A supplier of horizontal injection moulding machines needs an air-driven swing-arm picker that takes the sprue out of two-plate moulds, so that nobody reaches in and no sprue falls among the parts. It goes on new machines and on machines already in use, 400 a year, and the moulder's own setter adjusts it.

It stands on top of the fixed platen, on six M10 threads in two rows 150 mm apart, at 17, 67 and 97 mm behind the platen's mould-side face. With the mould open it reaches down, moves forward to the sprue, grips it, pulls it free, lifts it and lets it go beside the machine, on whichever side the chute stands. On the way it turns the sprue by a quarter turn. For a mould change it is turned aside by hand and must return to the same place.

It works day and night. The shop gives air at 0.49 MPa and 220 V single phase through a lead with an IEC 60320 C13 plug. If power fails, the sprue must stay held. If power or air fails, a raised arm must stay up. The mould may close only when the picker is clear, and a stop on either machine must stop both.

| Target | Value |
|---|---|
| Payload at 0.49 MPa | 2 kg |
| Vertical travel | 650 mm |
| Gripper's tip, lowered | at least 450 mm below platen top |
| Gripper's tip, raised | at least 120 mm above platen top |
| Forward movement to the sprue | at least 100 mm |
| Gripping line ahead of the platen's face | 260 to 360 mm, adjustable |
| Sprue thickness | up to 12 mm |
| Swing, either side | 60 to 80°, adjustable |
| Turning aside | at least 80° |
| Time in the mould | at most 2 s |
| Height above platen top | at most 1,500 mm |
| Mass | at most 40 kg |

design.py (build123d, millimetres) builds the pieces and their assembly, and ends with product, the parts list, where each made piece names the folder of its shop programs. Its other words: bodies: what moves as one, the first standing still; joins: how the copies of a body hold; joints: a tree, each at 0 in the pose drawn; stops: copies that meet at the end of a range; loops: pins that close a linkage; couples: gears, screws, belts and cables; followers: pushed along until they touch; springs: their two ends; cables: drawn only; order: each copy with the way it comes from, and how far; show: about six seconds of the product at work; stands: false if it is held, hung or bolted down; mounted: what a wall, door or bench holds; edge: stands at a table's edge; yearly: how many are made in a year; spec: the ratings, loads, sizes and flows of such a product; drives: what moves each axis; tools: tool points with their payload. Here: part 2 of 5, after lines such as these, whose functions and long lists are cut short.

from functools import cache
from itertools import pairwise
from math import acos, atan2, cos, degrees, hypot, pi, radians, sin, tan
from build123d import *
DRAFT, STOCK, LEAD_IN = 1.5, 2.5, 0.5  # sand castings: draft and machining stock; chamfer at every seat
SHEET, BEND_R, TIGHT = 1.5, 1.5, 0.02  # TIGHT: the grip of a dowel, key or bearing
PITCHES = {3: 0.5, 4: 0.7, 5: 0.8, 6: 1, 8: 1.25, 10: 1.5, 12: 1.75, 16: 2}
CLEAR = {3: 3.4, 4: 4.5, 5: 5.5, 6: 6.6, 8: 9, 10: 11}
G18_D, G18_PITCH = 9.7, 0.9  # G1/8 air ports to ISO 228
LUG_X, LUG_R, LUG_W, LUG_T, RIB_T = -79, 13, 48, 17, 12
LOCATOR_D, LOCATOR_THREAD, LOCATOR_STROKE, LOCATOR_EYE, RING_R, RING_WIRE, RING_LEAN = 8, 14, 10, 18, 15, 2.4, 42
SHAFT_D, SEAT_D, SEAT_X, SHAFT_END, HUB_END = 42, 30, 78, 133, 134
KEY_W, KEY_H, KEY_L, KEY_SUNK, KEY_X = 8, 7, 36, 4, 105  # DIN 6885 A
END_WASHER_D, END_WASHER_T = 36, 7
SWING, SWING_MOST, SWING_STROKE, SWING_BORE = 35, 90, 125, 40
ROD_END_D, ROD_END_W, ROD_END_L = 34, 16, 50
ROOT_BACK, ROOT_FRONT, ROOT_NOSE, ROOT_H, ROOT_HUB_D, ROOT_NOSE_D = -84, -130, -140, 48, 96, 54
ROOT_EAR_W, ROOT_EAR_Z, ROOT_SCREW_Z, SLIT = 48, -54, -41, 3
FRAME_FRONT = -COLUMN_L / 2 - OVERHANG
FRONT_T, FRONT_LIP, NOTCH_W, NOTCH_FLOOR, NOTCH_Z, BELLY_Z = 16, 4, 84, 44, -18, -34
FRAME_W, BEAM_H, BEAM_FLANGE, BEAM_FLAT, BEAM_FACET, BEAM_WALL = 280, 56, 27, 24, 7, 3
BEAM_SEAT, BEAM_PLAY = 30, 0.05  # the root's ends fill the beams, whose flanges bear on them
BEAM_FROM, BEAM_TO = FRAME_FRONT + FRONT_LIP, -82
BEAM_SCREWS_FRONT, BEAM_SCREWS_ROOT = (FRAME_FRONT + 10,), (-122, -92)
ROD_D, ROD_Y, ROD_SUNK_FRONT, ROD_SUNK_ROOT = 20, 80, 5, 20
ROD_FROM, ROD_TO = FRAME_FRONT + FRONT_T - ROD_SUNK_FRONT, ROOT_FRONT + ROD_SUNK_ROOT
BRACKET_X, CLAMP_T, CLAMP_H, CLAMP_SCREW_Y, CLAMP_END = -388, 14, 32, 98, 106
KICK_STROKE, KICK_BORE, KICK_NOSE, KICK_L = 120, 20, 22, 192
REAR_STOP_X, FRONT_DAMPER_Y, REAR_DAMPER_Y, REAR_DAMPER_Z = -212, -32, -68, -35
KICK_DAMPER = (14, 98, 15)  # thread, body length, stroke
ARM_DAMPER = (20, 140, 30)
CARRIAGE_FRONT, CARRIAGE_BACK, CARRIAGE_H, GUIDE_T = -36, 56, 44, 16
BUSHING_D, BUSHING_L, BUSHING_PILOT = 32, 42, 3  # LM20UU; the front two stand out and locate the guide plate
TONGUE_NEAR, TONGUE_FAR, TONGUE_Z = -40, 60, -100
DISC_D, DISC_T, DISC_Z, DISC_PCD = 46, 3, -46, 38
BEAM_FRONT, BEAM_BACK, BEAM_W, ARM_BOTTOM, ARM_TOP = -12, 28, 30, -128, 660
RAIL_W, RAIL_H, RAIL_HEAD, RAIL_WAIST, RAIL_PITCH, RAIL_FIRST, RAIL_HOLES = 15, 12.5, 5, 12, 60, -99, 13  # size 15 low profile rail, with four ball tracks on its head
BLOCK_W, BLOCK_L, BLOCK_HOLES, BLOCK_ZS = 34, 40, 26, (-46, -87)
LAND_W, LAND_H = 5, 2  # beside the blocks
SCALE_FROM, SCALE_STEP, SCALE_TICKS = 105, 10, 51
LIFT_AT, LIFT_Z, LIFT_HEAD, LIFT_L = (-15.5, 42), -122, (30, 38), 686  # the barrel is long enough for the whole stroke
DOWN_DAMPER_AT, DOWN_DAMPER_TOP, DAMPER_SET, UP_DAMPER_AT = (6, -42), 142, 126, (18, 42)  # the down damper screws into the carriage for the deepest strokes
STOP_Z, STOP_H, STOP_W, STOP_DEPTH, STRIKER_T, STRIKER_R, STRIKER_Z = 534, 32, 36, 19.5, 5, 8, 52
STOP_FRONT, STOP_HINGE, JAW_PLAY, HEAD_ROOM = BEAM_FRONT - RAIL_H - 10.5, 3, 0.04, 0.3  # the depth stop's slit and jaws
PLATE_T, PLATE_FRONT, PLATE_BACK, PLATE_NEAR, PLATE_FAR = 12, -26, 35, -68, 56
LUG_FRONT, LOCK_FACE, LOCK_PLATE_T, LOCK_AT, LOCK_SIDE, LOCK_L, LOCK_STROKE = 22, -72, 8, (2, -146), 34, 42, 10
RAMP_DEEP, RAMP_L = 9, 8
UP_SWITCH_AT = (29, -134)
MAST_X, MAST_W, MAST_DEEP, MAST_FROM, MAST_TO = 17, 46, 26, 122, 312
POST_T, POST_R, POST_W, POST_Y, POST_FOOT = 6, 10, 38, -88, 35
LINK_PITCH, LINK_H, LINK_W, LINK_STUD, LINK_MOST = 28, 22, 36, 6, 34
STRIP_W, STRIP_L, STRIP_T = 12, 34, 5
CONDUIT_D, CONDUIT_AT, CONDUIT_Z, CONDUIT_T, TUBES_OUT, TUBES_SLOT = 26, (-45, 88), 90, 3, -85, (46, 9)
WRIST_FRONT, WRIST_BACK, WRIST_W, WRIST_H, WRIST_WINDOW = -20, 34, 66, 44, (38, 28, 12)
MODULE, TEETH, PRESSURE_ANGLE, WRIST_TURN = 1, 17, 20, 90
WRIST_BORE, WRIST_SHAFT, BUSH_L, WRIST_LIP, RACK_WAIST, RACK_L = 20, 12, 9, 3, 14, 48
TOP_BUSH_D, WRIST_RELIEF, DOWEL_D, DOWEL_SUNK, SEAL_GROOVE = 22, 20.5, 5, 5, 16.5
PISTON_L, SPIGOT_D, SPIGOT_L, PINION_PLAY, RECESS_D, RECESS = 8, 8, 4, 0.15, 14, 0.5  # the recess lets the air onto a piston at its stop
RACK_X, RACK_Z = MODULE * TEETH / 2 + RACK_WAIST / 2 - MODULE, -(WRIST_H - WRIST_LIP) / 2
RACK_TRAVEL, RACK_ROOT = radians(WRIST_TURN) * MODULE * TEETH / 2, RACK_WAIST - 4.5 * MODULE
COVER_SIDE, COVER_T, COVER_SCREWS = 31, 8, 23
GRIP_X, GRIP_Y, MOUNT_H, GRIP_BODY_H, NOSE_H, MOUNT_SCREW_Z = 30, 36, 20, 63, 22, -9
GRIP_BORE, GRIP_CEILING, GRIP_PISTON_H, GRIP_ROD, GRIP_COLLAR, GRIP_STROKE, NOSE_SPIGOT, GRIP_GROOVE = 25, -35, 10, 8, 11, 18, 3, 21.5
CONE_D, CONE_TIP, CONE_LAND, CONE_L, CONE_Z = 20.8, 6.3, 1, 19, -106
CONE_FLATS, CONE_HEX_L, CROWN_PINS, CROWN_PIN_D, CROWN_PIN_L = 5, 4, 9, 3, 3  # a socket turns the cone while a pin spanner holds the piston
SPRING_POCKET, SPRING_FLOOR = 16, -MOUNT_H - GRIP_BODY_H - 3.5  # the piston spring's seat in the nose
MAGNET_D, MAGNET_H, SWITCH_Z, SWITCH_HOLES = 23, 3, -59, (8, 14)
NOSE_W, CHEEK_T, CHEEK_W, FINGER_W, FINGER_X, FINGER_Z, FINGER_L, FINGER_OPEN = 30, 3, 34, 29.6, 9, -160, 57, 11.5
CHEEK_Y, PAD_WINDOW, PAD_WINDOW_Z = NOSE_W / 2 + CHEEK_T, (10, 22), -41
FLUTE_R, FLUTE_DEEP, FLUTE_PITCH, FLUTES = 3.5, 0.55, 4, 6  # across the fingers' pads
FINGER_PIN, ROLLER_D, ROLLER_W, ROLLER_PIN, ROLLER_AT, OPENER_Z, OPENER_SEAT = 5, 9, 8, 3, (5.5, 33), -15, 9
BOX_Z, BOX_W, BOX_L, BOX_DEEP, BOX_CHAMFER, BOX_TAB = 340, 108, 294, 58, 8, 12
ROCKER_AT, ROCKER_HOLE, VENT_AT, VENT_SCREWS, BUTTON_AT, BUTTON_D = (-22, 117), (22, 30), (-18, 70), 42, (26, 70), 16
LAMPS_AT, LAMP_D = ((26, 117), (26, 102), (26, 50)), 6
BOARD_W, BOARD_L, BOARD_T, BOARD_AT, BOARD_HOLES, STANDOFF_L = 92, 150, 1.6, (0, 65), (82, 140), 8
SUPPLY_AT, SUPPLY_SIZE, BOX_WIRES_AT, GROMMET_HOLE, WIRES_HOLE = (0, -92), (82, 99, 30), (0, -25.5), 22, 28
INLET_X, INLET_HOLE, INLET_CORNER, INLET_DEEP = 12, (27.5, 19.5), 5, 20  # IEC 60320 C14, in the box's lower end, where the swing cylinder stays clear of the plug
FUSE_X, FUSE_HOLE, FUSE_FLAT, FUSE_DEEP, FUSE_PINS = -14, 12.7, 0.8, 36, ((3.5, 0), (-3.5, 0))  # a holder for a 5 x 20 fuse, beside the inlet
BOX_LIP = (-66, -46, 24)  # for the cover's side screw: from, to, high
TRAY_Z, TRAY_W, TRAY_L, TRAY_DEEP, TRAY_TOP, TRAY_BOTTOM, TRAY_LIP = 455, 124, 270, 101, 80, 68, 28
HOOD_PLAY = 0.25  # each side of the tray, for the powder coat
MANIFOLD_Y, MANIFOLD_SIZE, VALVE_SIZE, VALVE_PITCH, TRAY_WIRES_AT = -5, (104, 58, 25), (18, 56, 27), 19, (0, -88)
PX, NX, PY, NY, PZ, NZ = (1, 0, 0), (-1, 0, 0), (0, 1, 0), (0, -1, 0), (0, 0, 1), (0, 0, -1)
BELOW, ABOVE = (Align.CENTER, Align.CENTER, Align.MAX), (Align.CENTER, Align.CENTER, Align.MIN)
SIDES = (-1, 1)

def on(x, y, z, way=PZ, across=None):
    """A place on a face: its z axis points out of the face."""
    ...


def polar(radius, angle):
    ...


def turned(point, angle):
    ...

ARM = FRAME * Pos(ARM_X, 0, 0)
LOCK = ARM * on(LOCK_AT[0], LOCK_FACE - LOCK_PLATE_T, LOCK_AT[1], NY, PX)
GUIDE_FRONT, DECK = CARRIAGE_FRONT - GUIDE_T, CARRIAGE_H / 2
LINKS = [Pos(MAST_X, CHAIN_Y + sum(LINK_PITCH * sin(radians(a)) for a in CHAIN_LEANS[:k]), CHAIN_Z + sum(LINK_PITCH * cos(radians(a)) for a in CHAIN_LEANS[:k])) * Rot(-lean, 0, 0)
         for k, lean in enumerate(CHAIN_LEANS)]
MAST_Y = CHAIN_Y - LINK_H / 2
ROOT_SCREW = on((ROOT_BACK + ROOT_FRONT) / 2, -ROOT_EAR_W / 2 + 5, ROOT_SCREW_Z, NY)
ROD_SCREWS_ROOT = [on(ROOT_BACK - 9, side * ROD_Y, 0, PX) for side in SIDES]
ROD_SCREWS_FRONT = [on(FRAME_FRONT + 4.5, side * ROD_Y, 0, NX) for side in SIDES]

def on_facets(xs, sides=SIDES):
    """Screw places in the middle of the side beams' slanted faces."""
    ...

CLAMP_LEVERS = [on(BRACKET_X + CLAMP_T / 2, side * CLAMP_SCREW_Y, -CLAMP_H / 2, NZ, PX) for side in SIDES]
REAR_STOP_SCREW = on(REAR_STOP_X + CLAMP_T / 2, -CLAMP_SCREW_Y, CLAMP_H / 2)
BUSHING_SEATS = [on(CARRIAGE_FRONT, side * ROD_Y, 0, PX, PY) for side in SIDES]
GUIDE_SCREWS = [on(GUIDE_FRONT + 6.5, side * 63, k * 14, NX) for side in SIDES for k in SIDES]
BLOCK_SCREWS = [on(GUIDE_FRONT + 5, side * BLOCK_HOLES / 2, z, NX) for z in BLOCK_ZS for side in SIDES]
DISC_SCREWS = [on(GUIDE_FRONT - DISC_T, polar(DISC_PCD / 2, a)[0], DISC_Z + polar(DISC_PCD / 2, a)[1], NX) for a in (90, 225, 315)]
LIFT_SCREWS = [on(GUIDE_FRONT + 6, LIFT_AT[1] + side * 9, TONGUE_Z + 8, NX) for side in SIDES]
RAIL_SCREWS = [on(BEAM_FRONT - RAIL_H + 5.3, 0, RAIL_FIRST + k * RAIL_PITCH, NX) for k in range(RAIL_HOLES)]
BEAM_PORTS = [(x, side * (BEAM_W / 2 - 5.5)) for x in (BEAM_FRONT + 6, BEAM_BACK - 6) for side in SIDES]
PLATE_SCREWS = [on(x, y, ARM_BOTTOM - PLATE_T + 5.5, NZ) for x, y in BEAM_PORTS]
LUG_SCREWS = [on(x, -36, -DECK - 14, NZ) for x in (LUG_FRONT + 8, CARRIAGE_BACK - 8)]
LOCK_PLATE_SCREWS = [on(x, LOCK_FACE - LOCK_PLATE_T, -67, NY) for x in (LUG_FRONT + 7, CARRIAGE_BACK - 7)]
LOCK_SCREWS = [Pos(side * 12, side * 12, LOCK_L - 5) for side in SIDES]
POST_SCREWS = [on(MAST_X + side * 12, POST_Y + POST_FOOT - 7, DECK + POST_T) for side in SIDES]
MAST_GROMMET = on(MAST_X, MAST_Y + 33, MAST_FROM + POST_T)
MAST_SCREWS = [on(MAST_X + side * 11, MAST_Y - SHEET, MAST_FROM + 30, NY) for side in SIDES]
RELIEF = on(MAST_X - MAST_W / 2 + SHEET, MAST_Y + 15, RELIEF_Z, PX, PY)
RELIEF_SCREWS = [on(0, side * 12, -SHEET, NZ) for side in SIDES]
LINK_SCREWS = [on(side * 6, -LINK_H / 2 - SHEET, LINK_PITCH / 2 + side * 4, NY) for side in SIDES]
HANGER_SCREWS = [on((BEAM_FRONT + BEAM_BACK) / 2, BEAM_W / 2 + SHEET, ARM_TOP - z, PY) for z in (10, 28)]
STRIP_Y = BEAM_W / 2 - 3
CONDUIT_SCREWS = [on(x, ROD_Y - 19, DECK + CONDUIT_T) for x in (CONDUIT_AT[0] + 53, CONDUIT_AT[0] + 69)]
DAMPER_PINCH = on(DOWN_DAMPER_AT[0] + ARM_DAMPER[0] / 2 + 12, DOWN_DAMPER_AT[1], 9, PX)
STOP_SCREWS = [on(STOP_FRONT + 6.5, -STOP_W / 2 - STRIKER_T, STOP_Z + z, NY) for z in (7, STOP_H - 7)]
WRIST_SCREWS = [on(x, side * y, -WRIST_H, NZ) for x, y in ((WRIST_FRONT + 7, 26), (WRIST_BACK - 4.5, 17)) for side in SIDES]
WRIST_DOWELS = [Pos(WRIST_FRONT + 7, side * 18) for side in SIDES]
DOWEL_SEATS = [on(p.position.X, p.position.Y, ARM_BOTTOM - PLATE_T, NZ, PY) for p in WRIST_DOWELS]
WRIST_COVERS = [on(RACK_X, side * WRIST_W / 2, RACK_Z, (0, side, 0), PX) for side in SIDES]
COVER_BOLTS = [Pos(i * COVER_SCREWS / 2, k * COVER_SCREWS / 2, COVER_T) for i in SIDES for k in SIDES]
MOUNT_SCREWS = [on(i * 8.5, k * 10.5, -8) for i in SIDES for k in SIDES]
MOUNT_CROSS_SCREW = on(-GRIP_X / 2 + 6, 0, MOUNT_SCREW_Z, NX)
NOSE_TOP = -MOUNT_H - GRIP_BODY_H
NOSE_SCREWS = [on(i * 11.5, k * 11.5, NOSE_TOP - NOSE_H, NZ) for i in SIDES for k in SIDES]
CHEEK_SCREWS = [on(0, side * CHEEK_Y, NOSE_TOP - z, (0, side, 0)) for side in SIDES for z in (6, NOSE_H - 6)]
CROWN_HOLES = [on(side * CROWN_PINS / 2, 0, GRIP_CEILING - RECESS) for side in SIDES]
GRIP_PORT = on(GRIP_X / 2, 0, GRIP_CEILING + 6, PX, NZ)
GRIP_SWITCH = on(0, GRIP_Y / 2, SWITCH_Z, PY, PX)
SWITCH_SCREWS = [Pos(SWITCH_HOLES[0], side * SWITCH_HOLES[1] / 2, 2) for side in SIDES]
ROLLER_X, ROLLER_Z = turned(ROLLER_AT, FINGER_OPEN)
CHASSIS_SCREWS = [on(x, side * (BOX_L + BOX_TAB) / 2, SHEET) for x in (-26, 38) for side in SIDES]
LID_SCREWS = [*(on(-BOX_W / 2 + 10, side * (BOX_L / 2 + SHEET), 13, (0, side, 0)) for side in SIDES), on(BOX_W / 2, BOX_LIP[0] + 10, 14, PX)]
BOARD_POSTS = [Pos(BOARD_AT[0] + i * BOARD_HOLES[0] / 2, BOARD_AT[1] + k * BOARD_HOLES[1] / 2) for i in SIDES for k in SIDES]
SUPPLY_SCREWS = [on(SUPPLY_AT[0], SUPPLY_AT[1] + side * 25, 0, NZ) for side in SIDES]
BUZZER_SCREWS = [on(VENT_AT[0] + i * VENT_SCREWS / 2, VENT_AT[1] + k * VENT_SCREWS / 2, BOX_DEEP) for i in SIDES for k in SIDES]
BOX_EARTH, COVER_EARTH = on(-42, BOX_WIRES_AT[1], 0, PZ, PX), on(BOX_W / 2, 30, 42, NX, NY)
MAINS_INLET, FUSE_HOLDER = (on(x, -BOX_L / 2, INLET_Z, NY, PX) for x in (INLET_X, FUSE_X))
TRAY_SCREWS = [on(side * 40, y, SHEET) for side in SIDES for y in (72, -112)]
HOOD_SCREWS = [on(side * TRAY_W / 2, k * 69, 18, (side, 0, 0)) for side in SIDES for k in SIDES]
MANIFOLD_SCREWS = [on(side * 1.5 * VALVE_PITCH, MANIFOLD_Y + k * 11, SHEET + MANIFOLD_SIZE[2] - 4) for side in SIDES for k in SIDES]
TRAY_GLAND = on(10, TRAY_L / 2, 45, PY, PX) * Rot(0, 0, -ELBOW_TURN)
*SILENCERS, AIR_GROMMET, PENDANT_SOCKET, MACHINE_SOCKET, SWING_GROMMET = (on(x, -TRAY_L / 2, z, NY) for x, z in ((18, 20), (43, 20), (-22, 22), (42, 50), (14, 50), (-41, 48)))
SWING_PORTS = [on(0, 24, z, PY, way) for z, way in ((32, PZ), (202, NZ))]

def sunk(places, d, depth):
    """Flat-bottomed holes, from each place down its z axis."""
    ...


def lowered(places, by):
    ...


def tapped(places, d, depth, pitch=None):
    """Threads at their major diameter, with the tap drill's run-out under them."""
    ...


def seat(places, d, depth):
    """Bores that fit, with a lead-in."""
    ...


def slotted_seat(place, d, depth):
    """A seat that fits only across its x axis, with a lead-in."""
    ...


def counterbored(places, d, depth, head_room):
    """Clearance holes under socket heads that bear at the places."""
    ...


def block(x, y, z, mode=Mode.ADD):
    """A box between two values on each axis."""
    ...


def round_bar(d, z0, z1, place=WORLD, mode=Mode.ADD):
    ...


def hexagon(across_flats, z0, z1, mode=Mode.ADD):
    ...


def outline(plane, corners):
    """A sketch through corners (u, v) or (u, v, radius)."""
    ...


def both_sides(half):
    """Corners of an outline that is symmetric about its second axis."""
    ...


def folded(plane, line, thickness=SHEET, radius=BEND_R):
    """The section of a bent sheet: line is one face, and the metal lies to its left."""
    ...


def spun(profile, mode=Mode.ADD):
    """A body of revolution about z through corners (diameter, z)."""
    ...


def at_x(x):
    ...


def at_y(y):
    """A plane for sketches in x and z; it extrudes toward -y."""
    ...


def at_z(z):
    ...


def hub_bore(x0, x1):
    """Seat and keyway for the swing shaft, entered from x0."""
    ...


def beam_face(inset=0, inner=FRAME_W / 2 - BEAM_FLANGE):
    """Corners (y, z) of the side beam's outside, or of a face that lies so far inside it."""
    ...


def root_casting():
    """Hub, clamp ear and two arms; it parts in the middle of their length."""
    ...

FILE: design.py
@cache
def make_root():
    casting = root_casting()
    with BuildPart() as part:
        add(casting)
        block((ROOT_NOSE, -SEAT_X), (-FRAME_W, FRAME_W), (-FRAME_W, FRAME_W), Mode.INTERSECT)
        ends = beam_face(BEAM_WALL + BEAM_PLAY, 100)
        extrude(outline(at_x(ROOT_NOSE), both_sides([(100, -80), *ends, (100, 80)])), -ROOT_NOSE, mode=Mode.INTERSECT)
        hub_bore(-SEAT_X, ROOT_NOSE)
        sunk([on(ROOT_NOSE, 0, 0, NX)], END_WASHER_D + 3, -ROOT_NOSE - HUB_END)
        seat([on(ROOT_FRONT, side * ROD_Y, 0, NX) for side in SIDES], ROD_D, ROD_SUNK_ROOT)
        counterbored(ROD_SCREWS_ROOT, 8, 20, 10)
        sunk([ROOT_SCREW], 8, ROOT_EAR_W)
        counterbored([ROOT_SCREW], 8, ROOT_EAR_W / 2 - 5, 30)
        block((ROOT_NOSE, -SEAT_X), (-SLIT / 2, SLIT / 2), (ROOT_EAR_Z - 1, 0), Mode.SUBTRACT)
        tapped(lowered(on_facets(BEAM_SCREWS_ROOT), BEAM_WALL), 4, 9)
    return part.part


@cache
def make_guide_rod():
    """Ground small by its chrome and its play."""
    d, length = ROD_D - 0.04, ROD_TO - ROD_FROM
    with BuildPart() as part:
        spun([(0, 0), (d - 2, 0), (d, 1), (d, length - 1), (d - 2, length), (0, length)])
        tapped([on(0, 0, 0, NZ), on(0, 0, length)], 8, 17)
    return part.part


@cache
def make_front_plate():
    belly = [(0, BELLY_Z), (NOTCH_FLOOR / 2 + 6, BELLY_Z, 40), (NOTCH_W / 2 + 8, -BEAM_H / 2 + BEAM_WALL + 0.1, 40)]
    notch = [(NOTCH_W / 2, BEAM_H / 2 - BEAM_WALL - 0.1, 5), (NOTCH_W / 2, NOTCH_Z + 10, 14), (NOTCH_FLOOR / 2, NOTCH_Z, 30)]
    inner, outer = beam_face(BEAM_WALL + 0.1)[1:-1], beam_face(inner=FRAME_W / 2 - BEAM_FLANGE - 3)
    with BuildPart() as part:
        extrude(outline(at_x(FRAME_FRONT), both_sides([*belly[1:], *inner, *notch])), FRONT_T)
        for side in SIDES:
            lip = [(outer[0][0] - 22, inner[0][1], 40), (*outer[0], 40), *outer[1:-1], (*outer[-1], 40), (outer[-1][0] - 22, inner[-1][1], 40)]
            extrude(outline(at_x(FRAME_FRONT), [(side * y, *rest) for y, *rest in [lip[0][:2], *lip[1:-1], lip[-1][:2]]]), FRONT_LIP)
        seat([on(FRAME_FRONT + FRONT_T, side * ROD_Y, 0, PX) for side in SIDES], ROD_D, ROD_SUNK_FRONT)
        counterbored(ROD_SCREWS_FRONT, 8, FRONT_T, 5)
        tapped(lowered(on_facets(BEAM_SCREWS_FRONT), BEAM_WALL), 4, 9)
    return part.part


def side_beam_section():
    return outline(at_x(BEAM_FROM), beam_face() + beam_face(BEAM_WALL)[::-1])


@cache
def make_side_beam():
    with BuildPart() as part:
        extrude(side_beam_section(), BEAM_TO - BEAM_FROM)
        sunk(on_facets(BEAM_SCREWS_FRONT + BEAM_SCREWS_ROOT, (1,)), CLEAR[4], BEAM_WALL + 1)
    return part.part


def rod_clamp(x, screw):
    """Bore, slit and pinch screw at a guide rod."""
    side = 1 if screw.position.Y > 0 else -1
    seat([on(x, side * ROD_Y, 0, NX)], ROD_D, CLAMP_T)
    block((x, x + CLAMP_T), (side * ROD_Y, side * (CLAMP_END + 1)), (-SLIT / 2, SLIT / 2), Mode.SUBTRACT)
    sunk([screw], 6, CLAMP_H)
    sunk([screw], CLEAR[6], CLAMP_H / 2)


@cache
def make_kick_bracket():
    h = CLAMP_H / 2
    with BuildPart() as part:
        extrude(outline(at_x(BRACKET_X), both_sides([(CLAMP_END, -h, 3), (CLAMP_END, h, 3)])), CLAMP_T)
        for lever in CLAMP_LEVERS:
            rod_clamp(BRACKET_X, lever)
        seat([on(BRACKET_X, 0, 0, NX)], KICK_NOSE + 0.2, CLAMP_T)
        sunk([on(BRACKET_X, FRONT_DAMPER_Y, 0, NX)], KICK_DAMPER[0], CLAMP_T)
    return part.part


@cache
def make_rear_stop():
    h, y = CLAMP_H / 2, REAR_DAMPER_Y
    with BuildPart() as part:
        extrude(outline(at_x(REAR_STOP_X), [(-CLAMP_END, h, 3), (-CLAMP_END, -h, 3), (y - 14, -h, 6), (y - 10, REAR_DAMPER_Z - 12, 9), (y + 12, REAR_DAMPER_Z - 12, 9), (-ROD_Y + h, h, 14)]),
                CLAMP_T)
        rod_clamp(REAR_STOP_X, REAR_STOP_SCREW)
    return part.part


# ---------------------------------------------------------------- carriage
def carriage_ends():
    return [(ROD_Y + DECK, -DECK, DECK - 6), (ROD_Y + DECK, DECK, DECK - 6)]


@cache
def make_carriage():
    """The arm and its cylinder pass through a window that the guide plate closes."""
    far = LIFT_AT[1] + 14
    with BuildPart() as part:
        extrude(outline(at_x(CARRIAGE_FRONT), both_sides(carriage_ends())), CARRIAGE_BACK - CARRIAGE_FRONT)
        window = [(CARRIAGE_FRONT - 1, -31), (BEAM_BACK + 9, -26, 7), (BEAM_BACK + 9, 27, 7), (LIFT_AT[0] + 16, 27, 5), (LIFT_AT[0] + 16, far, 9), (CARRIAGE_FRONT - 1, far)]
        extrude(outline(Plane.XY, window), CARRIAGE_H, both=True, mode=Mode.SUBTRACT)
        bores = [on(CARRIAGE_FRONT, side * ROD_Y, 0, NX) for side in SIDES]
        seat(bores, BUSHING_D, 2 * BUSHING_L - BUSHING_PILOT)
        sunk(bores, ROD_D + 2, CARRIAGE_BACK - CARRIAGE_FRONT)
        tapped(lowered(GUIDE_SCREWS, GUIDE_T - 6.5), 6, 13)
        sunk([on(*DOWN_DAMPER_AT, DECK), on(*UP_DAMPER_AT, DECK)], ARM_DAMPER[0], CARRIAGE_H)
        sunk([DAMPER_PINCH], 6, 14)
        sunk(lowered([DAMPER_PINCH], -30), CLEAR[6], 30)
        tapped(lowered(POST_SCREWS, POST_T), 5, 10)
        tapped(lowered(CONDUIT_SCREWS, CONDUIT_T), 4, 9)
        tapped(lowered(LUG_SCREWS, 14), 6, 13)
    return part.part


@cache
def make_guide_plate():
    """It keeps the bushings in, and carries the rail's blocks, the arm cylinder and the kick rod."""
    (_, _, r), end = carriage_ends()[0], ROD_Y + DECK
    with BuildPart() as part:
        extrude(outline(at_x(GUIDE_FRONT), [(-end, DECK, r), (-end, -DECK, r), (TONGUE_NEAR, -DECK, 10), (TONGUE_NEAR + 14, TONGUE_Z, 8), (TONGUE_FAR, TONGUE_Z, 6), (TONGUE_FAR, -DECK, 10),
                                            (end, -DECK, r), (end, DECK, r)]), GUIDE_T)
        for side in SIDES:  # the lands take the arm's moment from the blocks
            block((CARRIAGE_FRONT, CARRIAGE_FRONT + LAND_H), (side * (BLOCK_W + 0.06) / 2, side * (BLOCK_W / 2 + LAND_W)), (TONGUE_Z + 4, BLOCK_ZS[0] + BLOCK_L / 2 - 2))
        sunk([on(GUIDE_FRONT, side * ROD_Y, 0, NX) for side in SIDES], ROD_D + 3, GUIDE_T)
        seat(BUSHING_SEATS[:1], BUSHING_D, BUSHING_PILOT + 0.1)
        slotted_seat(BUSHING_SEATS[1], BUSHING_D, BUSHING_PILOT + 0.1)
        sunk([on(GUIDE_FRONT, 0, 0, NX)], 8, GUIDE_T)
        counterbored(GUIDE_SCREWS, 6, GUIDE_T, 7)
        counterbored(BLOCK_SCREWS, 4, GUIDE_T, 6)
        counterbored(LIFT_SCREWS, 5, GUIDE_T, 7)
        tapped(lowered(DISC_SCREWS, DISC_T), 3, 7)
    return part.part


@cache
def make_block_cover():
    with BuildPart() as part:
        round_bar(DISC_D + 2, 0, DISC_T)
        sunk([on(p.position.Y, p.position.Z - DISC_Z, DISC_T) for p in DISC_SCREWS], CLEAR[3], DISC_T)
    return part.part


@cache
def make_damper_lug():
    """Under the carriage: it holds the rear kick damper and the lock plate."""
    y, z = REAR_DAMPER_Y, REAR_DAMPER_Z
    with BuildPart() as part:
        extrude(outline(at_x(LUG_FRONT), [(-27, -DECK), (y - 13, -DECK), (y - 13, z - 8, 6), (LOCK_FACE, z - 17, 7), (LOCK_FACE, -76, 2), (LOCK_FACE + 22, -76, 4),
                                          (LOCK_FACE + 22, -DECK - 14, 7), (-27, -DECK - 14, 2)]), CARRIAGE_BACK - LUG_FRONT)
        sunk([on(LUG_FRONT, y, z, NX)], KICK_DAMPER[0], CARRIAGE_BACK)
        sunk(LUG_SCREWS, CLEAR[6], 14)
        tapped(lowered(LOCK_PLATE_SCREWS, LOCK_PLATE_T), 6, 14)
    return part.part


@cache
def make_lock_plate():
    (x, z), half = LOCK_AT, LOCK_SIDE / 2 + 2
    with BuildPart() as part:
        extrude(outline(at_y(LOCK_FACE), [(x - half, -58, 4), (x - half, z - half, 4), (UP_SWITCH_AT[0] + 4, z - half, 10), (CARRIAGE_BACK, -100, 30), (CARRIAGE_BACK, -58, 4)]),
                LOCK_PLATE_T)
        sunk(LOCK_PLATE_SCREWS, CLEAR[6], LOCK_PLATE_T)
        lock = ARM.inverse() * LOCK
        sunk([lock], 10.2, LOCK_PLATE_T)
        sunk(lowered([lock * p for p in LOCK_SCREWS], LOCK_L - 5), 4, LOCK_PLATE_T)
        sunk([on(UP_SWITCH_AT[0], LOCK_FACE, UP_SWITCH_AT[1], PY)], 8, LOCK_PLATE_T)
    return part.part


@cache
def make_mast_bracket():
    """Up from the carriage, out over the side beam, and up again inside the mast."""
    line = [(POST_Y + POST_FOOT, DECK), (POST_Y, DECK), (POST_Y, MAST_FROM), (MAST_Y, MAST_FROM), (MAST_Y, MAST_FROM + 44)]
    with BuildPart() as part:
        extrude(folded(at_x(MAST_X), line[::-1], POST_T, POST_R), POST_W / 2, both=True)
        sunk(POST_SCREWS, CLEAR[5], POST_T)
        sunk(lowered(MAST_SCREWS, SHEET), 5, POST_T)
        sunk([MAST_GROMMET], GROMMET_HOLE, POST_T)
    return part.part


@cache
def make_mast():
    half, y = MAST_W / 2, MAST_Y - SHEET
    with BuildPart() as part:
        extrude(folded(at_z(MAST_FROM), [(MAST_X - half, y + MAST_DEEP), (MAST_X - half, y), (MAST_X + half, y), (MAST_X + half, y + MAST_DEEP)]), MAST_TO - MAST_FROM)
        sunk(MAST_SCREWS, CLEAR[5], SHEET)
        sunk([LINKS[0] * p for p in LINK_SCREWS] + [RELIEF * p for p in RELIEF_SCREWS], CLEAR[4], SHEET)
    return part.part


@cache
def make_conduit_bracket():
    (x, y), t = CONDUIT_AT, CONDUIT_T
    with BuildPart() as part:
        extrude(folded(at_y(y), [(x - 21, CONDUIT_Z - t), (x + 32, CONDUIT_Z - t), (x + 32, DECK), (x + 76, DECK)], t, t), 19, both=True)
        extrude(outline(at_z(DECK), [(x + 46, y), (x + 46, y - 32, 3), (x + 76, y - 32, 3), (x + 76, y)]), t)
        sunk([on(x, y, CONDUIT_Z)], 25.4, t)
        sunk(CONDUIT_SCREWS, CLEAR[4], t)
    return part.part


# ---------------------------------------------------------------- arm
def arm_beam_section():
    """A thick wall under the rail, four screw ports, and a way for the tubes."""
    half = BEAM_W / 2
    with BuildSketch(at_z(ARM_BOTTOM), mode=Mode.PRIVATE) as section:
        add(outline(Plane.XY, [(BEAM_FRONT, -half, 1.5), (BEAM_BACK, -half, 1.5), (BEAM_BACK, half, 1.5), (BEAM_FRONT, half, 1.5)]))
        way = [(BEAM_FRONT + 6, 4.5, 1), (BEAM_FRONT + 11.5, 4.5, 3), (BEAM_FRONT + 11.5, half - 3, 1), (BEAM_BACK - 11.5, half - 3, 1), (BEAM_BACK - 11.5, 4.5, 3), (BEAM_BACK - 3, 4.5, 1)]
        add(outline(Plane.XY, way + [(x, -y, r) for x, y, r in way[::-1]]), mode=Mode.SUBTRACT)
        with Locations(*BEAM_PORTS):
            Circle((5 - PITCHES[5]) / 2, mode=Mode.SUBTRACT)
    return section.sketch


def scale_ticks():
    """Each tick's height and length: the depth stop is set by them."""
    return [(SCALE_FROM + k * SCALE_STEP, 6 if k % 5 else 13) for k in range(SCALE_TICKS)]


@cache
def make_arm_beam():
    with BuildPart() as part:
        extrude(arm_beam_section(), ARM_TOP - ARM_BOTTOM)
        sunk([on(x, y, ARM_BOTTOM, NZ) for x, y in BEAM_PORTS], 5, 16)
        sunk([on(BEAM_FRONT, 0, p.position.Z, NX) for p in RAIL_SCREWS], 4, 7)
        sunk(lowered(HANGER_SCREWS, SHEET), CLEAR[4], 4)
        with BuildSketch(at_x(BEAM_BACK)):  # the tubes leave here
            with Locations((0, TUBES_OUT)):
                SlotOverall(*TUBES_SLOT, rotation=90)
        extrude(amount=-4, mode=Mode.SUBTRACT)
        with BuildSketch(at_y(-BEAM_W / 2)):
            for z, length in scale_ticks():
                with Locations((BEAM_BACK - 3 - length / 2, z)):
                    SlotOverall(length, 1)
        extrude(amount=-0.3, mode=Mode.SUBTRACT)
    return part.part


@cache
def make_chain_hanger():
    with BuildPart() as part:
        extrude(outline(at_y(BEAM_W / 2 + SHEET),
                        [(0, ARM_TOP - 36, 3), (BEAM_BACK, ARM_TOP - 36, 3), (MAST_X + LINK_W / 2, ARM_TOP + 6, 20), (MAST_X + LINK_W / 2, ARM_TOP + 37, 3), (0, ARM_TOP + 37, 3)]), SHEET)
        sunk(HANGER_SCREWS + [LINKS[-1] * p for p in LINK_SCREWS], CLEAR[4], SHEET)
    return part.part


@cache
def make_nut_strip():
    """It takes the hanger's screws inside the beam, where no spanner has room."""
    with BuildPart() as part:
        with BuildSketch(at_y(STRIP_Y)):
            with Locations((HANGER_SCREWS[0].position.X, ARM_TOP - 1 - STRIP_L / 2)):
                RectangleRounded(STRIP_W, STRIP_L, 3)
        extrude(amount=STRIP_T)
        sunk(HANGER_SCREWS, 4, BEAM_W)
    return part.part


@cache
def make_depth_stop():
    """A slit clamp. Its jaws grip the rail's waist and stand clear of the ball tracks; its two screws come from the open side and hold the striker too."""
    top, back, heights = BEAM_FRONT - RAIL_H, STOP_FRONT + STOP_DEPTH, (STOP_Z, STOP_Z + STOP_H)
    with BuildPart() as part:
        extrude(outline(at_z(STOP_Z), [(STOP_FRONT, -STOP_W / 2, 1.5), (back, -STOP_W / 2, 1.5), (back, STOP_W / 2, 1.5), (STOP_FRONT, STOP_W / 2, 1.5)]), STOP_H)
        for x0, x1, width in ((top - 0.1, back, RAIL_WAIST + JAW_PLAY), (top - 0.1, top + RAIL_HEAD + 0.1, RAIL_W + 2 * HEAD_ROOM), (STOP_FRONT + STOP_HINGE, top, SLIT)):
            block((x0, x1), (-width / 2, width / 2), heights, Mode.SUBTRACT)
        sunk(lowered(STOP_SCREWS, STRIKER_T), 5, STOP_W)
        sunk(lowered(STOP_SCREWS, STRIKER_T), CLEAR[5], STOP_W / 2)
    return part.part


@cache
def make_striker():
    """It reaches from the depth stop over the down damper."""
    (x, y), z, face, front = DOWN_DAMPER_AT, STOP_Z + STRIKER_Z, -STOP_W / 2, STOP_FRONT
    with BuildPart() as part:
        extrude(folded(at_x(front), [(face, STOP_Z), (face, z + STRIKER_T), (y - 9, z + STRIKER_T)], STRIKER_T, STRIKER_R), x + 12 - front)
        extrude(outline(at_y(0), [(front, STOP_Z, 2), (front + 17, STOP_Z, 4), (x + 12, z - 16, 6), (x + 12, z + 10), (x - 16, z + 10), (x - 16, z - 11, 3), (front, STOP_Z + STOP_H + 2, 4)]),
                -2 * y, mode=Mode.INTERSECT)
        sunk(STOP_SCREWS, CLEAR[5], STRIKER_T)
    return part.part


def ramp_ends():
    return [(LOCK_AT[0] + side * RAMP_L / 2, PLATE_NEAR - 1, ARM_BOTTOM - RAMP_DEEP) for side in SIDES]


@cache
def make_end_plate():
    """A ramp on its near edge pushes the lock pin aside when the arm is lifted by hand."""
    z, (x, y, tip) = ARM_BOTTOM - PLATE_T, ramp_ends()[0]
    with BuildPart() as part:
        extrude(outline(at_z(z), [(PLATE_FRONT + 6, PLATE_NEAR, 3), (PLATE_BACK, PLATE_NEAR, 3), (PLATE_BACK, PLATE_FAR, 6), (PLATE_FRONT, PLATE_FAR, 8), (PLATE_FRONT, 10, 40)]), PLATE_T)
        counterbored(PLATE_SCREWS, 5, PLATE_T, 6)
        sunk([on(*LIFT_AT, ARM_BOTTOM)], CLEAR[10], PLATE_T)  # the rod finds its own place here; its nuts are tightened last, with the arm raised
        sunk([on(p.position.X, p.position.Y, ARM_BOTTOM) for p in WRIST_SCREWS], 4, PLATE_T)
        seat(DOWEL_SEATS[:1], DOWEL_D, PLATE_T)
        slotted_seat(DOWEL_SEATS[1], DOWEL_D, DOWEL_SUNK + 1)
        extrude(outline(at_x(x), [(y, tip), (y + RAMP_DEEP, ARM_BOTTOM), (y, ARM_BOTTOM)]), RAMP_L, mode=Mode.SUBTRACT)
        with Locations(*ramp_ends()):
            Cone(0, RAMP_DEEP, RAMP_DEEP, align=ABOVE, mode=Mode.SUBTRACT)
    return part.part


# ---------------------------------------------------------------- wrist
@cache
def make_wrist_housing():
    width, height, deep = WRIST_WINDOW
    with BuildPart() as part:
        extrude(outline(at_z(-WRIST_H), [(x, i * WRIST_W / 2, 2) for x, i in ((WRIST_FRONT, -1), (WRIST_BACK, -1), (WRIST_BACK, 1), (WRIST_FRONT, 1))]), WRIST_H)
        seat([on(0, 0, 0)], TOP_BUSH_D, BUSH_L)  # each bush stops on a shoulder, and the lower one passes freely to its seat
        sunk([on(0, 0, 0)], WRIST_RELIEF, WRIST_H - WRIST_LIP - BUSH_L)
        sunk([on(0, 0, 0)], WRIST_BORE, WRIST_H - WRIST_LIP)
        sunk(WRIST_DOWELS, DOWEL_D - TIGHT, DOWEL_SUNK)
        sunk(WRIST_DOWELS, DOWEL_D - 0.2, DOWEL_SUNK + 0.6)
        sunk([on(0, 0, 0)], WRIST_SHAFT + 2, WRIST_H)
        seat(WRIST_COVERS, WRIST_BORE, WRIST_W / 2)
        with BuildSketch(at_x(WRIST_FRONT)):
            with Locations((0, RACK_Z)):
                RectangleRounded(width, height - 6, 4.5)
        extrude(amount=deep, mode=Mode.SUBTRACT)
        sunk(WRIST_SCREWS, CLEAR[4], WRIST_H)
        tapped(lowered([cover * p for cover in WRIST_COVERS for p in COVER_BOLTS], COVER_T), 3, 7)
    return part.part


@cache
def make_wrist_cover():
    """Its spigot is the piston's end stop."""
    spigot = (WRIST_W - RACK_L - RACK_TRAVEL) / 2
    with BuildPart() as part:
        with BuildSketch():
            RectangleRounded(COVER_SIDE, COVER_SIDE, 4)
        extrude(amount=COVER_T)
        round_bar(WRIST_BORE - 0.1, -spigot, 0)
        sunk([on(0, 0, -spigot, NZ)], RECESS_D, RECESS)
        with BuildSketch():
            Circle(12.75)
            Circle(10.75, mode=Mode.SUBTRACT)
        extrude(amount=1.15, mode=Mode.SUBTRACT)
        sunk(COVER_BOLTS, CLEAR[3], COVER_T)
        sunk([on(0, 0, COVER_T)], 5, 2 * COVER_T)
    return part.part


def ring_groove(d, z, floor=SEAL_GROOVE):
    """Corners of a piston's groove for an O-ring with a 2 mm cord, toward +z."""
    return [(d, z - 1.3), (floor, z - 1.3), (floor, z + 1.3), (d, z + 1.3)]


def rack_gaps():
    return [-RACK_TRAVEL / 2 + k * pi * MODULE for k in range(-2, 7)]


def gap_half(d):
    """Half the width of a gap between the rack's teeth, at that diameter."""
    return pi * MODULE / 4 + 0.04 + ((d - RACK_WAIST) / 2 + MODULE) * tan(radians(PRESSURE_ANGLE))


@cache
def make_rack():
    """Round, so that it meshes however it turns; a piston is pressed on each end."""
    d, shoulder = SPIGOT_D + 0.03, RACK_L / 2 - PISTON_L
    half = [(RACK_WAIST, shoulder), (d, shoulder), (d, shoulder + SPIGOT_L - LEAD_IN), (d - 2 * LEAD_IN, shoulder + SPIGOT_L), (0, shoulder + SPIGOT_L)]
    teeth = [(d, z + side * gap_half(d)) for z in rack_gaps() for d, side in ((RACK_WAIST, -1), (RACK_ROOT, -1), (RACK_ROOT, 1), (RACK_WAIST, 1))]
    with BuildPart() as part:
        spun([(d, -z) for d, z in half[::-1]] + teeth + half)
    return part.part


@cache
def make_wrist_piston():
    """Each goes in from its own end, so that no seal passes the pinion's bore."""
    d, drill, floor = WRIST_BORE - 0.08, SPIGOT_D - 0.2, SPIGOT_L + 1.2
    with BuildPart() as part:
        spun([(SPIGOT_D, 0), (d - 2 * LEAD_IN, 0), (d, LEAD_IN), *ring_groove(d, PISTON_L / 2), (d, PISTON_L - LEAD_IN), (d - 2 * LEAD_IN, PISTON_L), (0, PISTON_L),
              (0, floor + drill / 2 * tan(radians(20))), (drill, floor), (drill, SPIGOT_L + 0.5), (SPIGOT_D, SPIGOT_L + 0.5)])
    return part.part


@cache
def make_pinion_shaft():
    """Involute teeth between two journals; the gripper hangs on the lower one."""
    pitch_r = MODULE * TEETH / 2
    base_r, root_r, tip_r = pitch_r * cos(radians(PRESSURE_ANGLE)), pitch_r - 1.25 * MODULE, pitch_r + MODULE
    involute = lambda r: tan(acos(base_r / r)) - acos(base_r / r)
    half_tooth = lambda r: degrees((pi * MODULE / 2 - 0.06) / (2 * pitch_r) + involute(pitch_r) - involute(max(r, base_r)))
    d, top, bottom = WRIST_SHAFT - 0.06, -0.5, -WRIST_H - 17
    with BuildPart() as part:
        spun([(0, top), (d - 1, top), (d, top - LEAD_IN), (d, bottom + LEAD_IN), (d - 1, bottom), (0, bottom)])
        with BuildSketch(at_z(WRIST_LIP - WRIST_H + BUSH_L + PINION_PLAY)):
            with BuildLine():
                for k in range(TEETH):
                    middle = 360 * k / TEETH
                    for side in SIDES:
                        flank = [polar(r, middle + side * half_tooth(r)) for r in (root_r, base_r, (base_r + tip_r) / 2, tip_r)]
                        Line(*flank[:2])
                        ThreePointArc(*flank[1:])
                    RadiusArc(polar(tip_r, middle - half_tooth(tip_r)), polar(tip_r, middle + half_tooth(tip_r)), -tip_r)
                    RadiusArc(polar(root_r, middle + half_tooth(root_r)), polar(root_r, middle + 360 / TEETH - half_tooth(root_r)), -root_r)
            make_face()
        extrude(amount=WRIST_H - WRIST_LIP - 2 * (BUSH_L + PINION_PLAY))
        sunk([on(-d, 0, -WRIST_H - 1 + MOUNT_SCREW_Z, NX)], 4, 2 * d)
    return part.part


def bush(seat_d):
    d = seat_d + 0.05
    with BuildPart() as part:
        spun([(WRIST_SHAFT, 0), (d - 2 * LEAD_IN, 0), (d, LEAD_IN), (d, BUSH_L), (WRIST_SHAFT, BUSH_L)])
    return part.part


@cache
def make_wrist_bush():
    return bush(WRIST_BORE)


@cache
def make_top_bush():
    return bush(TOP_BUSH_D)


# ---------------------------------------------------------------- gripper
def gripper_block(z0, z1, width=GRIP_Y):
    extrude(outline(at_z(z0), both_sides([(GRIP_X / 2, -width / 2, 1), (GRIP_X / 2, width / 2, 1)])), z1 - z0)


@cache
def make_gripper_mount():
    """Its cross screw runs in the pinion shaft and draws that against the bore."""
    with BuildPart() as part:
        gripper_block(-MOUNT_H, 0)
        seat([on(0, 0, 0)], WRIST_SHAFT, MOUNT_H)
        counterbored(MOUNT_SCREWS, 3, MOUNT_H, 8)
        sunk([MOUNT_CROSS_SCREW], CLEAR[4], GRIP_X / 2 - 4)
        sunk(lowered([MOUNT_CROSS_SCREW], -7), 7.5, 7)
    return part.part

@cache
def make_gripper_body():
    with BuildPart() as part:
        gripper_block(NOSE_TOP, -MOUNT_H)
        seat([on(0, 0, NOSE_TOP, NZ)], GRIP_BORE, GRIP_CEILING - NOSE_TOP)
        sunk([on(0, 0, GRIP_CEILING, NZ)], 5, 9)
        sunk([GRIP_PORT], 5, 6)
        sunk([GRIP_PORT], 5 - PITCHES[5], GRIP_X / 2)
        sunk([on(GRIP_X / 2, 0, NOSE_TOP + 8, PX)], 2, 4)  # the spring's room breathes here
        tapped(lowered(MOUNT_SCREWS, MOUNT_H - 8), 3, 9)
        tapped(lowered(NOSE_SCREWS, NOSE_H), 3, 9)
        tapped(lowered([GRIP_SWITCH * p for p in SWITCH_SCREWS], 2), 3, 4.8)
    return part.part


@cache
def make_gripper_nose():
    with BuildPart() as part:
        gripper_block(NOSE_TOP - NOSE_H, NOSE_TOP, NOSE_W)
        round_bar(GRIP_BORE - 0.1, NOSE_TOP, NOSE_TOP + NOSE_SPIGOT)
        sunk([on(0, 0, NOSE_TOP + NOSE_SPIGOT)], SPRING_POCKET, NOSE_TOP + NOSE_SPIGOT - SPRING_FLOOR)
        seat([on(0, 0, SPRING_FLOOR)], GRIP_ROD, NOSE_H)
        sunk(NOSE_SCREWS, CLEAR[3], NOSE_H)
        tapped(lowered(CHEEK_SCREWS, CHEEK_T), 3, 5.8)
    return part.part


@cache
def make_grip_piston():
    """Its collar carries the magnet, guides the spring and ends the stroke on the nose."""
    d, rod, under, stop = GRIP_BORE - 0.08, GRIP_ROD - 0.05, GRIP_CEILING - GRIP_PISTON_H, SPRING_FLOOR + GRIP_STROKE
    with BuildPart() as part:
        spun([(0, CONE_Z - 9), (4, CONE_Z - 9), (5, CONE_Z - 8.5), (5, CONE_Z - 1.5), (3.8, CONE_Z - 1.5), (3.8, CONE_Z), (rod, CONE_Z), (rod, stop), (GRIP_COLLAR - 0.1, stop),
              (GRIP_COLLAR - 0.1, under), (d, under), *ring_groove(d, GRIP_CEILING - GRIP_PISTON_H / 2, GRIP_GROOVE), (d, GRIP_CEILING - LEAD_IN), (d - 2 * LEAD_IN, GRIP_CEILING), (0, GRIP_CEILING)])
        sunk([on(0, 0, GRIP_CEILING)], RECESS_D, RECESS)
        sunk(CROWN_HOLES, CROWN_PIN_D, CROWN_PIN_L)
        with Locations(*lowered(CROWN_HOLES, CROWN_PIN_L)):
            Cone(0, CROWN_PIN_D / 2, 0.3 * CROWN_PIN_D, align=BELOW, mode=Mode.SUBTRACT)
    return part.part


@cache
def make_grip_cone():
    """It spreads the rollers, and is drawn tight by the hexagon below their track."""
    tip = -CONE_LAND - CONE_L
    with BuildPart() as part:
        spun([(0, 0), (CONE_D, 0), (CONE_D, -CONE_LAND), (CONE_TIP, tip), (0, tip)])
        hexagon(CONE_FLATS, tip - CONE_HEX_L, tip)
        tapped([on(0, 0, 0)], 5, 10)
    return part.part


@cache
def make_side_plate():
    with BuildPart() as part:
        extrude(outline(at_y(CHEEK_Y), both_sides([(GRIP_X / 2, NOSE_TOP - 0.5, 2), (GRIP_X / 2, CONE_Z, 10), (CHEEK_W / 2, CONE_Z - 12, 10), (CHEEK_W / 2, FINGER_Z - 9, 7)])), CHEEK_T)
        sunk(CHEEK_SCREWS[2:], CLEAR[3], CHEEK_T)
        sunk([on(side * FINGER_X, CHEEK_Y, FINGER_Z, PY) for side in SIDES], FINGER_PIN, CHEEK_T)
    return part.part


def flute_centres():
    return [turned((FLUTE_DEEP - FLUTE_R - FINGER_X, 3 - FINGER_L + k * FLUTE_PITCH), FINGER_OPEN) for k in range(FLUTES)]


@cache
def make_finger():
    """Drawn open; shut, its pad lies on the gripper's axis. The flutes and the window's edges bite the sprue."""
    x, z = ROLLER_AT
    shut = [(-FINGER_X, -FINGER_L), (3.5 - FINGER_X, -FINGER_L, 1.5), (0, -30, 30), (6.5, -4, 12), (6.5, 8, 12), (x + 3.2, z + 3.3, 3), (x - 3.2, z + 3.3, 3), (0, 12, 12), (-6.5, 4, 6),
            (-5, -22, 6), (-FINGER_X, -30)]
    with BuildPart() as part:
        extrude(outline(Plane.XZ, [(*turned(corner[:2], FINGER_OPEN), *corner[2:]) for corner in shut]), FINGER_W / 2, both=True)
        with BuildSketch(Plane.XZ):
            with Locations(*flute_centres()):
                Circle(FLUTE_R)
        extrude(amount=FINGER_W, both=True, mode=Mode.SUBTRACT)
        with BuildSketch(Plane.YZ):
            with Locations((0, ROLLER_Z + 5)):
                SlotOverall(30, ROLLER_W + 0.4, rotation=90)
            with Locations((0, PAD_WINDOW_Z)):
                RectangleRounded(*PAD_WINDOW, 3.2)
        extrude(amount=FINGER_L, both=True, mode=Mode.SUBTRACT)
        sunk([on(0, FINGER_W / 2, 0, PY)], FINGER_PIN, FINGER_W)
        sunk([on(ROLLER_X, FINGER_W / 2, ROLLER_Z, PY)], ROLLER_PIN - TIGHT, FINGER_W)
        sunk([on(OPENER_SEAT + 1 - FINGER_X - 8, 0, OPENER_Z, NX)], 6.5, 8)
    return part.part


@cache
def make_finger_pin():
    d, grip = FINGER_PIN - 0.04, 2 * CHEEK_Y + 0.2
    with BuildPart() as part:
        spun([(0, 1.5), (7, 1.5), (8, 1), (8, 0), (d, 0), (d, -grip), (4, -grip), (4, -grip - 0.75), (d, -grip - 0.75), (d, -grip - 1.7), (d - 0.6, -grip - 2), (0, -grip - 2)])
    return part.part


@cache
def make_roller():
    with BuildPart() as part:
        round_bar(ROLLER_D, -ROLLER_W / 2, ROLLER_W / 2)
        round_bar(ROLLER_PIN + 0.1, -ROLLER_W, ROLLER_W, mode=Mode.SUBTRACT)
    return part.part


PISTON_SPRING = dict(wire=1.2, outer=15, active_coils=10, free_length=70, fitted_length=GRIP_CEILING - GRIP_PISTON_H - MAGNET_H - SPRING_FLOOR)  # 25 N open, 40 N shut
FINGER_SPRING = dict(wire=0.6, outer=5.6, active_coils=10, free_length=25, fitted_length=2 * (OPENER_SEAT + 1))


def coil(wire, outer, fitted_length, **_):
    with BuildPart() as part:
        round_bar(outer, 0, fitted_length)
        round_bar(outer - 2 * wire, 0, fitted_length, mode=Mode.SUBTRACT)
    return part.part


@cache
def make_piston_spring():
    return coil(**PISTON_SPRING)


@cache
def make_finger_spring():
    return coil(**FINGER_SPRING)


# ---------------------------------------------------------------- control box and valve box
CLINCH_HOLE = 5.4  # for M4 clinch nuts


def inlet_section(plane, length, width):
    """The outline of an IEC 60320 C14: its corners are cut off on the earth pin's side."""
    return outline(plane, both_sides([(length / 2, -width / 2, 1), (length / 2, width / 2 - INLET_CORNER), (length / 2 - INLET_CORNER, width / 2)]))


def fuse_section(plane, d):
    """Round, with a flat against turning."""
    with BuildSketch(plane, mode=Mode.PRIVATE) as section:
        Circle(d / 2)
        with Locations((0, FUSE_FLAT)):
            Rectangle(2 * d, d, mode=Mode.INTERSECT)
    return section.sketch


@cache
def make_chassis():
    """A back plate with two ears and a lip that hold the box cover."""
    left, right, end, zone = -BOX_W / 2 + 2, BOX_W / 2 - 2 * SHEET - BEND_R, BOX_L / 2 + SHEET, SHEET + BEND_R
    tab = [(left, end - zone), (left + 19, end - zone), (left + 19, BOX_L / 2 + BOX_TAB + 1, 3), (right, BOX_L / 2 + BOX_TAB + 1, 3)]
    with BuildPart() as part:
        extrude(outline(Plane.XY, tab + [(x, -y, *r) for x, y, *r in tab[::-1]]), SHEET)
        extrude(folded(at_x(left), [(-end, 20), (-end, 0), (end, 0), (end, 20)]), 16)
        first, last, high = BOX_LIP
        extrude(folded(at_y(last), [(0, 0), (BOX_W / 2 - SHEET, 0), (BOX_W / 2 - SHEET, high)]), last - first)
        sunk(CHASSIS_SCREWS, CLEAR[5], SHEET)
        sunk(LID_SCREWS[:2], CLEAR[4], SHEET)
        sunk(lowered(LID_SCREWS[2:], SHEET), CLINCH_HOLE, SHEET)
        sunk(lowered(BOARD_POSTS, -SHEET), 4.2, SHEET)
        sunk(lowered([BOX_EARTH], -SHEET), 4, SHEET)
        sunk(SUPPLY_SCREWS, CLEAR[3], SHEET)
        sunk([on(*BOX_WIRES_AT, SHEET)], WIRES_HOLE, SHEET)
    return part.part


@cache
def make_box_cover():
    half, end, zone = BOX_W / 2, BOX_L / 2, SHEET + BEND_R
    line = both_sides([(half, SHEET + 0.5), (half, BOX_DEEP - BOX_CHAMFER), (half - BOX_CHAMFER, BOX_DEEP)])
    neck = half - BOX_CHAMFER - 3
    with BuildPart() as part:
        extrude(folded(Plane.XZ, line), end - zone, both=True)
        extrude(folded(Plane.YZ, [(end, SHEET + 2), (end, BOX_DEEP), (-end, BOX_DEEP), (-end, SHEET + 2)]), neck, both=True)
        for face in (end, SHEET - end):
            extrude(outline(at_y(face), both_sides([(half, SHEET + 2, 1), (half, BOX_DEEP - BOX_CHAMFER - 1, 2), (neck + 2, BOX_DEEP - zone - 1.5)])), SHEET)
        sunk(lowered(LID_SCREWS[:2], SHEET), CLINCH_HOLE, SHEET)
        sunk(LID_SCREWS[2:], CLEAR[4], SHEET)
        extrude(inlet_section(Plane(MAINS_INLET), *INLET_HOLE), -SHEET, mode=Mode.SUBTRACT)
        extrude(fuse_section(Plane(FUSE_HOLDER), FUSE_HOLE), -SHEET, mode=Mode.SUBTRACT)
        with BuildSketch(at_z(BOX_DEEP)):
            with Locations(ROCKER_AT):
                Rectangle(*ROCKER_HOLE)
            with Locations(BUTTON_AT):
                Circle(BUTTON_D / 2 + 0.1)
            with Locations(*LAMPS_AT):
                Circle(LAMP_D / 2)
            for k, length in enumerate((22, 36, 42, 46, 42, 36, 22)):  # the buzzer's grille
                halves = (0,) if length < 30 else SIDES
                with Locations(*((VENT_AT[0] + side * (length + 4) / 4, VENT_AT[1] + (k - 3) * 7.5) for side in halves)):
                    SlotOverall(length if length < 30 else length / 2 - 2, 3)
        extrude(amount=-SHEET, mode=Mode.SUBTRACT)
        sunk(BUZZER_SCREWS, CLEAR[3], SHEET)
        sunk(lowered([COVER_EARTH], -SHEET), 4, SHEET)
    return part.part


@cache
def make_control_board():
    with BuildPart() as part:
        with BuildSketch():
            Rectangle(BOARD_W, BOARD_L)
            with GridLocations(*BOARD_HOLES, 2, 2):
                Circle(1.6, mode=Mode.SUBTRACT)
        extrude(amount=BOARD_T)
    return part.part


@cache
def make_valve_tray():
    """The fixed half of the valve box: every lead and tube enters by its flanges or its back. It holds air and 24 V only."""
    half, end, zone = TRAY_W / 2 - SHEET - HOOD_PLAY, TRAY_L / 2, SHEET + BEND_R
    with BuildPart() as part:
        extrude(folded(Plane.YZ, [(-end, TRAY_BOTTOM), (-end, 0), (end, 0), (end, TRAY_TOP)]), half - zone, both=True)
        extrude(folded(Plane.XZ, [(-half, TRAY_LIP), (-half, 0), (half, 0), (half, TRAY_LIP)]), end - 50, both=True)
        sunk(TRAY_SCREWS, CLEAR[5], SHEET)
        sunk([on(p.position.X, p.position.Y, SHEET) for p in MANIFOLD_SCREWS], CLEAR[4], SHEET)
        sunk(lowered(HOOD_SCREWS, SHEET + HOOD_PLAY), CLINCH_HOLE, SHEET)
        sunk([on(*TRAY_WIRES_AT, SHEET)], WIRES_HOLE, SHEET)
        sunk([AIR_GROMMET, SWING_GROMMET], GROMMET_HOLE, SHEET)
        sunk([TRAY_GLAND], 25.4, SHEET)
        sunk([*SILENCERS, PENDANT_SOCKET, MACHINE_SOCKET], 16.3, SHEET)
    return part.part


@cache
def make_valve_hood():
    half, end = TRAY_W / 2, TRAY_L / 2
    top, bottom = end - (TRAY_DEEP - TRAY_TOP - 1), -end + (TRAY_DEEP - TRAY_BOTTOM - 1)
    with BuildPart() as part:
        extrude(folded(Plane.XZ, [(half, 1), (half, TRAY_DEEP), (-half, TRAY_DEEP), (-half, 1)]), end, both=True)
        side = [(-end, 0), (end, 0), (end, TRAY_TOP), (top - 2, TRAY_DEEP - 5), (top - 2, TRAY_DEEP + 1), (bottom + 2, TRAY_DEEP + 1), (bottom + 2, TRAY_DEEP - 5), (-end, TRAY_BOTTOM - 1)]
        extrude(outline(Plane.YZ, side), TRAY_W, both=True, mode=Mode.INTERSECT)
        extrude(folded(Plane.YZ, [(end, TRAY_TOP + 1.5), (top + 0.5, TRAY_DEEP), (bottom - 0.5, TRAY_DEEP), (-end, TRAY_BOTTOM + 1.5)]), half - SHEET - BEND_R - 1, both=True)
        sunk(HOOD_SCREWS, CLEAR[4], SHEET)
    return part.part


# ---------------------------------------------------------------- standard parts
@cache
def screw(kind, d, length):
    """ISO 4762 socket cap, ISO 7380 button or ISO 10642 countersunk screw, or ISO 4026 set screw."""
    point = min(0.12 * d, 0.6)
    shank = [(0, -length), (d - 2 * point, -length), (d, point - length)]
    key = {3: 2.5, 4: 3, 5: 4, 6: 5, 8: 6, 10: 8, 12: 10}[d]
    if kind == "ISO4762":
        wide, top = {3: 5.5, 4: 7, 5: 8.5, 6: 10, 8: 13, 10: 16, 12: 18}[d], d
        head = [(d, 0), (wide, 0), (wide, 0.9 * d), (0.9 * wide, d)]
    elif kind == "ISO7380":
        wide, top, key = {3: 5.7, 4: 7.6, 5: 9.5, 8: 14}[d], 0.55 * d, 0.6 * d
        head = [(d, 0), (wide, 0), (wide, 0.15 * top), (0.88 * wide, 0.45 * top), (0.4 * wide + 1.2, top)]
    elif kind == "ISO10642":
        top, key, head = 0, 0.6 * d, [(d, -0.62 * d), (2.24 * d, 0)]
    else:
        top, key, head = 0, d / 2, [(d, 0)]
    with BuildPart() as part:
        spun([*shank, *head, (0, top)])
        hexagon(key, top - 0.45 * d, top, Mode.SUBTRACT)
    return part.part


@cache
def nut(d, across_flats, height):
    with BuildPart() as part:
        hexagon(across_flats, 0, height)
        edge = 0.06 * across_flats
        spun([(d, 0), (across_flats, 0), (1.16 * across_flats, edge), (1.16 * across_flats, height - edge), (across_flats, height), (d, height)], Mode.INTERSECT)
    return part.part


@cache
def lock_nut(d, across_flats, height, overall):
    """ISO 10511, with its nylon ring on top."""
    body = nut(d, across_flats, height)
    with BuildPart() as part:
        add(body)
        spun([(d, height), (0.94 * across_flats, height), (0.94 * across_flats, (height + overall) / 2), (0.8 * across_flats, overall), (d, overall)])
    return part.part


@cache
def ring(bore, d, height):
    """A washer, a bearing's ring or a bushing, standing on z = 0."""
    with BuildPart() as part:
        round_bar(d, 0, height)
        round_bar(bore, 0, height, mode=Mode.SUBTRACT)
    return part.part


@cache
def dowel(d, length):
    with BuildPart() as part:
        spun([(0, 0), (0.8 * d, 0), (d, d / 10), (d, length - d / 10), (0.8 * d, length), (0, length)])
    return part.part


@cache
def o_ring(bore, cord):
    with BuildPart() as part:
        Torus((bore + cord) / 2, cord / 2)
    return part.part


@cache
def make_clinch_nut():
    with BuildPart() as part:
        spun([(4, -0.9), (CLINCH_HOLE, -0.9), (CLINCH_HOLE, 0), (7.9, 0), (7.9, 2), (4, 2)])
    return part.part


@cache
def make_e_clip():
    with BuildPart() as part:
        spun([(4, 0), (9, 0), (9, 0.7), (4, 0.7)])
        block((0, 5), (-1.7, 1.7), (0, 0.7), Mode.SUBTRACT)
    return part.part


@cache
def make_key():
    with BuildPart() as part:
        with BuildSketch():
            SlotOverall(KEY_L, KEY_W)
        extrude(amount=KEY_H)
    return part.part


@cache
def make_clamp_lever():
    with BuildPart() as part:
        spun([(0, -28), (5, -28), (6, -27.5), (6, 0), (10, 0), (10, 4), (13, 4), (13, 20, 3), (0, 20)])
        extrude(outline(Plane.XZ, [(3, 11), (44, 21, 2), (43, 27, 2), (3, 19)]), 3.5, both=True)
    return part.part


@cache
def make_plunger_body():
    with BuildPart() as part:
        hexagon(LOCATOR_THREAD + 1, 0, 12)
        round_bar(LOCATOR_THREAD, 1 - LUG_T, 0)
        round_bar(LOCATOR_D, -LUG_T, 12, mode=Mode.SUBTRACT)
    return part.part


@cache
def make_locating_pin():
    d, tip = LOCATOR_D - 0.05, 1 - LUG_T - LOCATOR_STROKE
    with BuildPart() as part:
        spun([(0, 24), (10, 24), (12, 23), (12, 12), (d, 12), (d, tip + 1), (d - 1.5, tip), (0, tip)])
        sunk([on(0, 10, LOCATOR_EYE, PY)], 4.5, 20)
    return part.part


# ---------------------------------------------------------------- cylinders, dampers and guides
def ports(places, d=G18_D, boss=14):
    for place in places:
        round_bar(boss, -6.5, 0, place)
    sunk(places, d, 5.5)


SWING_TUBE, SWING_FLOOR, SWING_PISTON, SWING_HEAD, SWING_NOSE = 42, 42, 22, 214, 236
SWING_CEILING = SWING_FLOOR + SWING_PISTON + SWING_STROKE


@cache
def make_swing_barrel():
    with BuildPart() as part:
        spun([(0, 20), (41, 20), (45, 22), (45, 44), (SWING_TUBE, 44), (SWING_TUBE, SWING_CEILING), (SWING_BORE, SWING_CEILING), (SWING_BORE, SWING_FLOOR), (0, SWING_FLOOR)])
        extrude(outline(Plane.YZ, both_sides([(14, -14, 13), (14, 21)])), ROD_END_W / 2, both=True)
        sunk([on(20, 0, 0, PX)], 12, 40)
        ports(SWING_PORTS[:1])
    return part.part
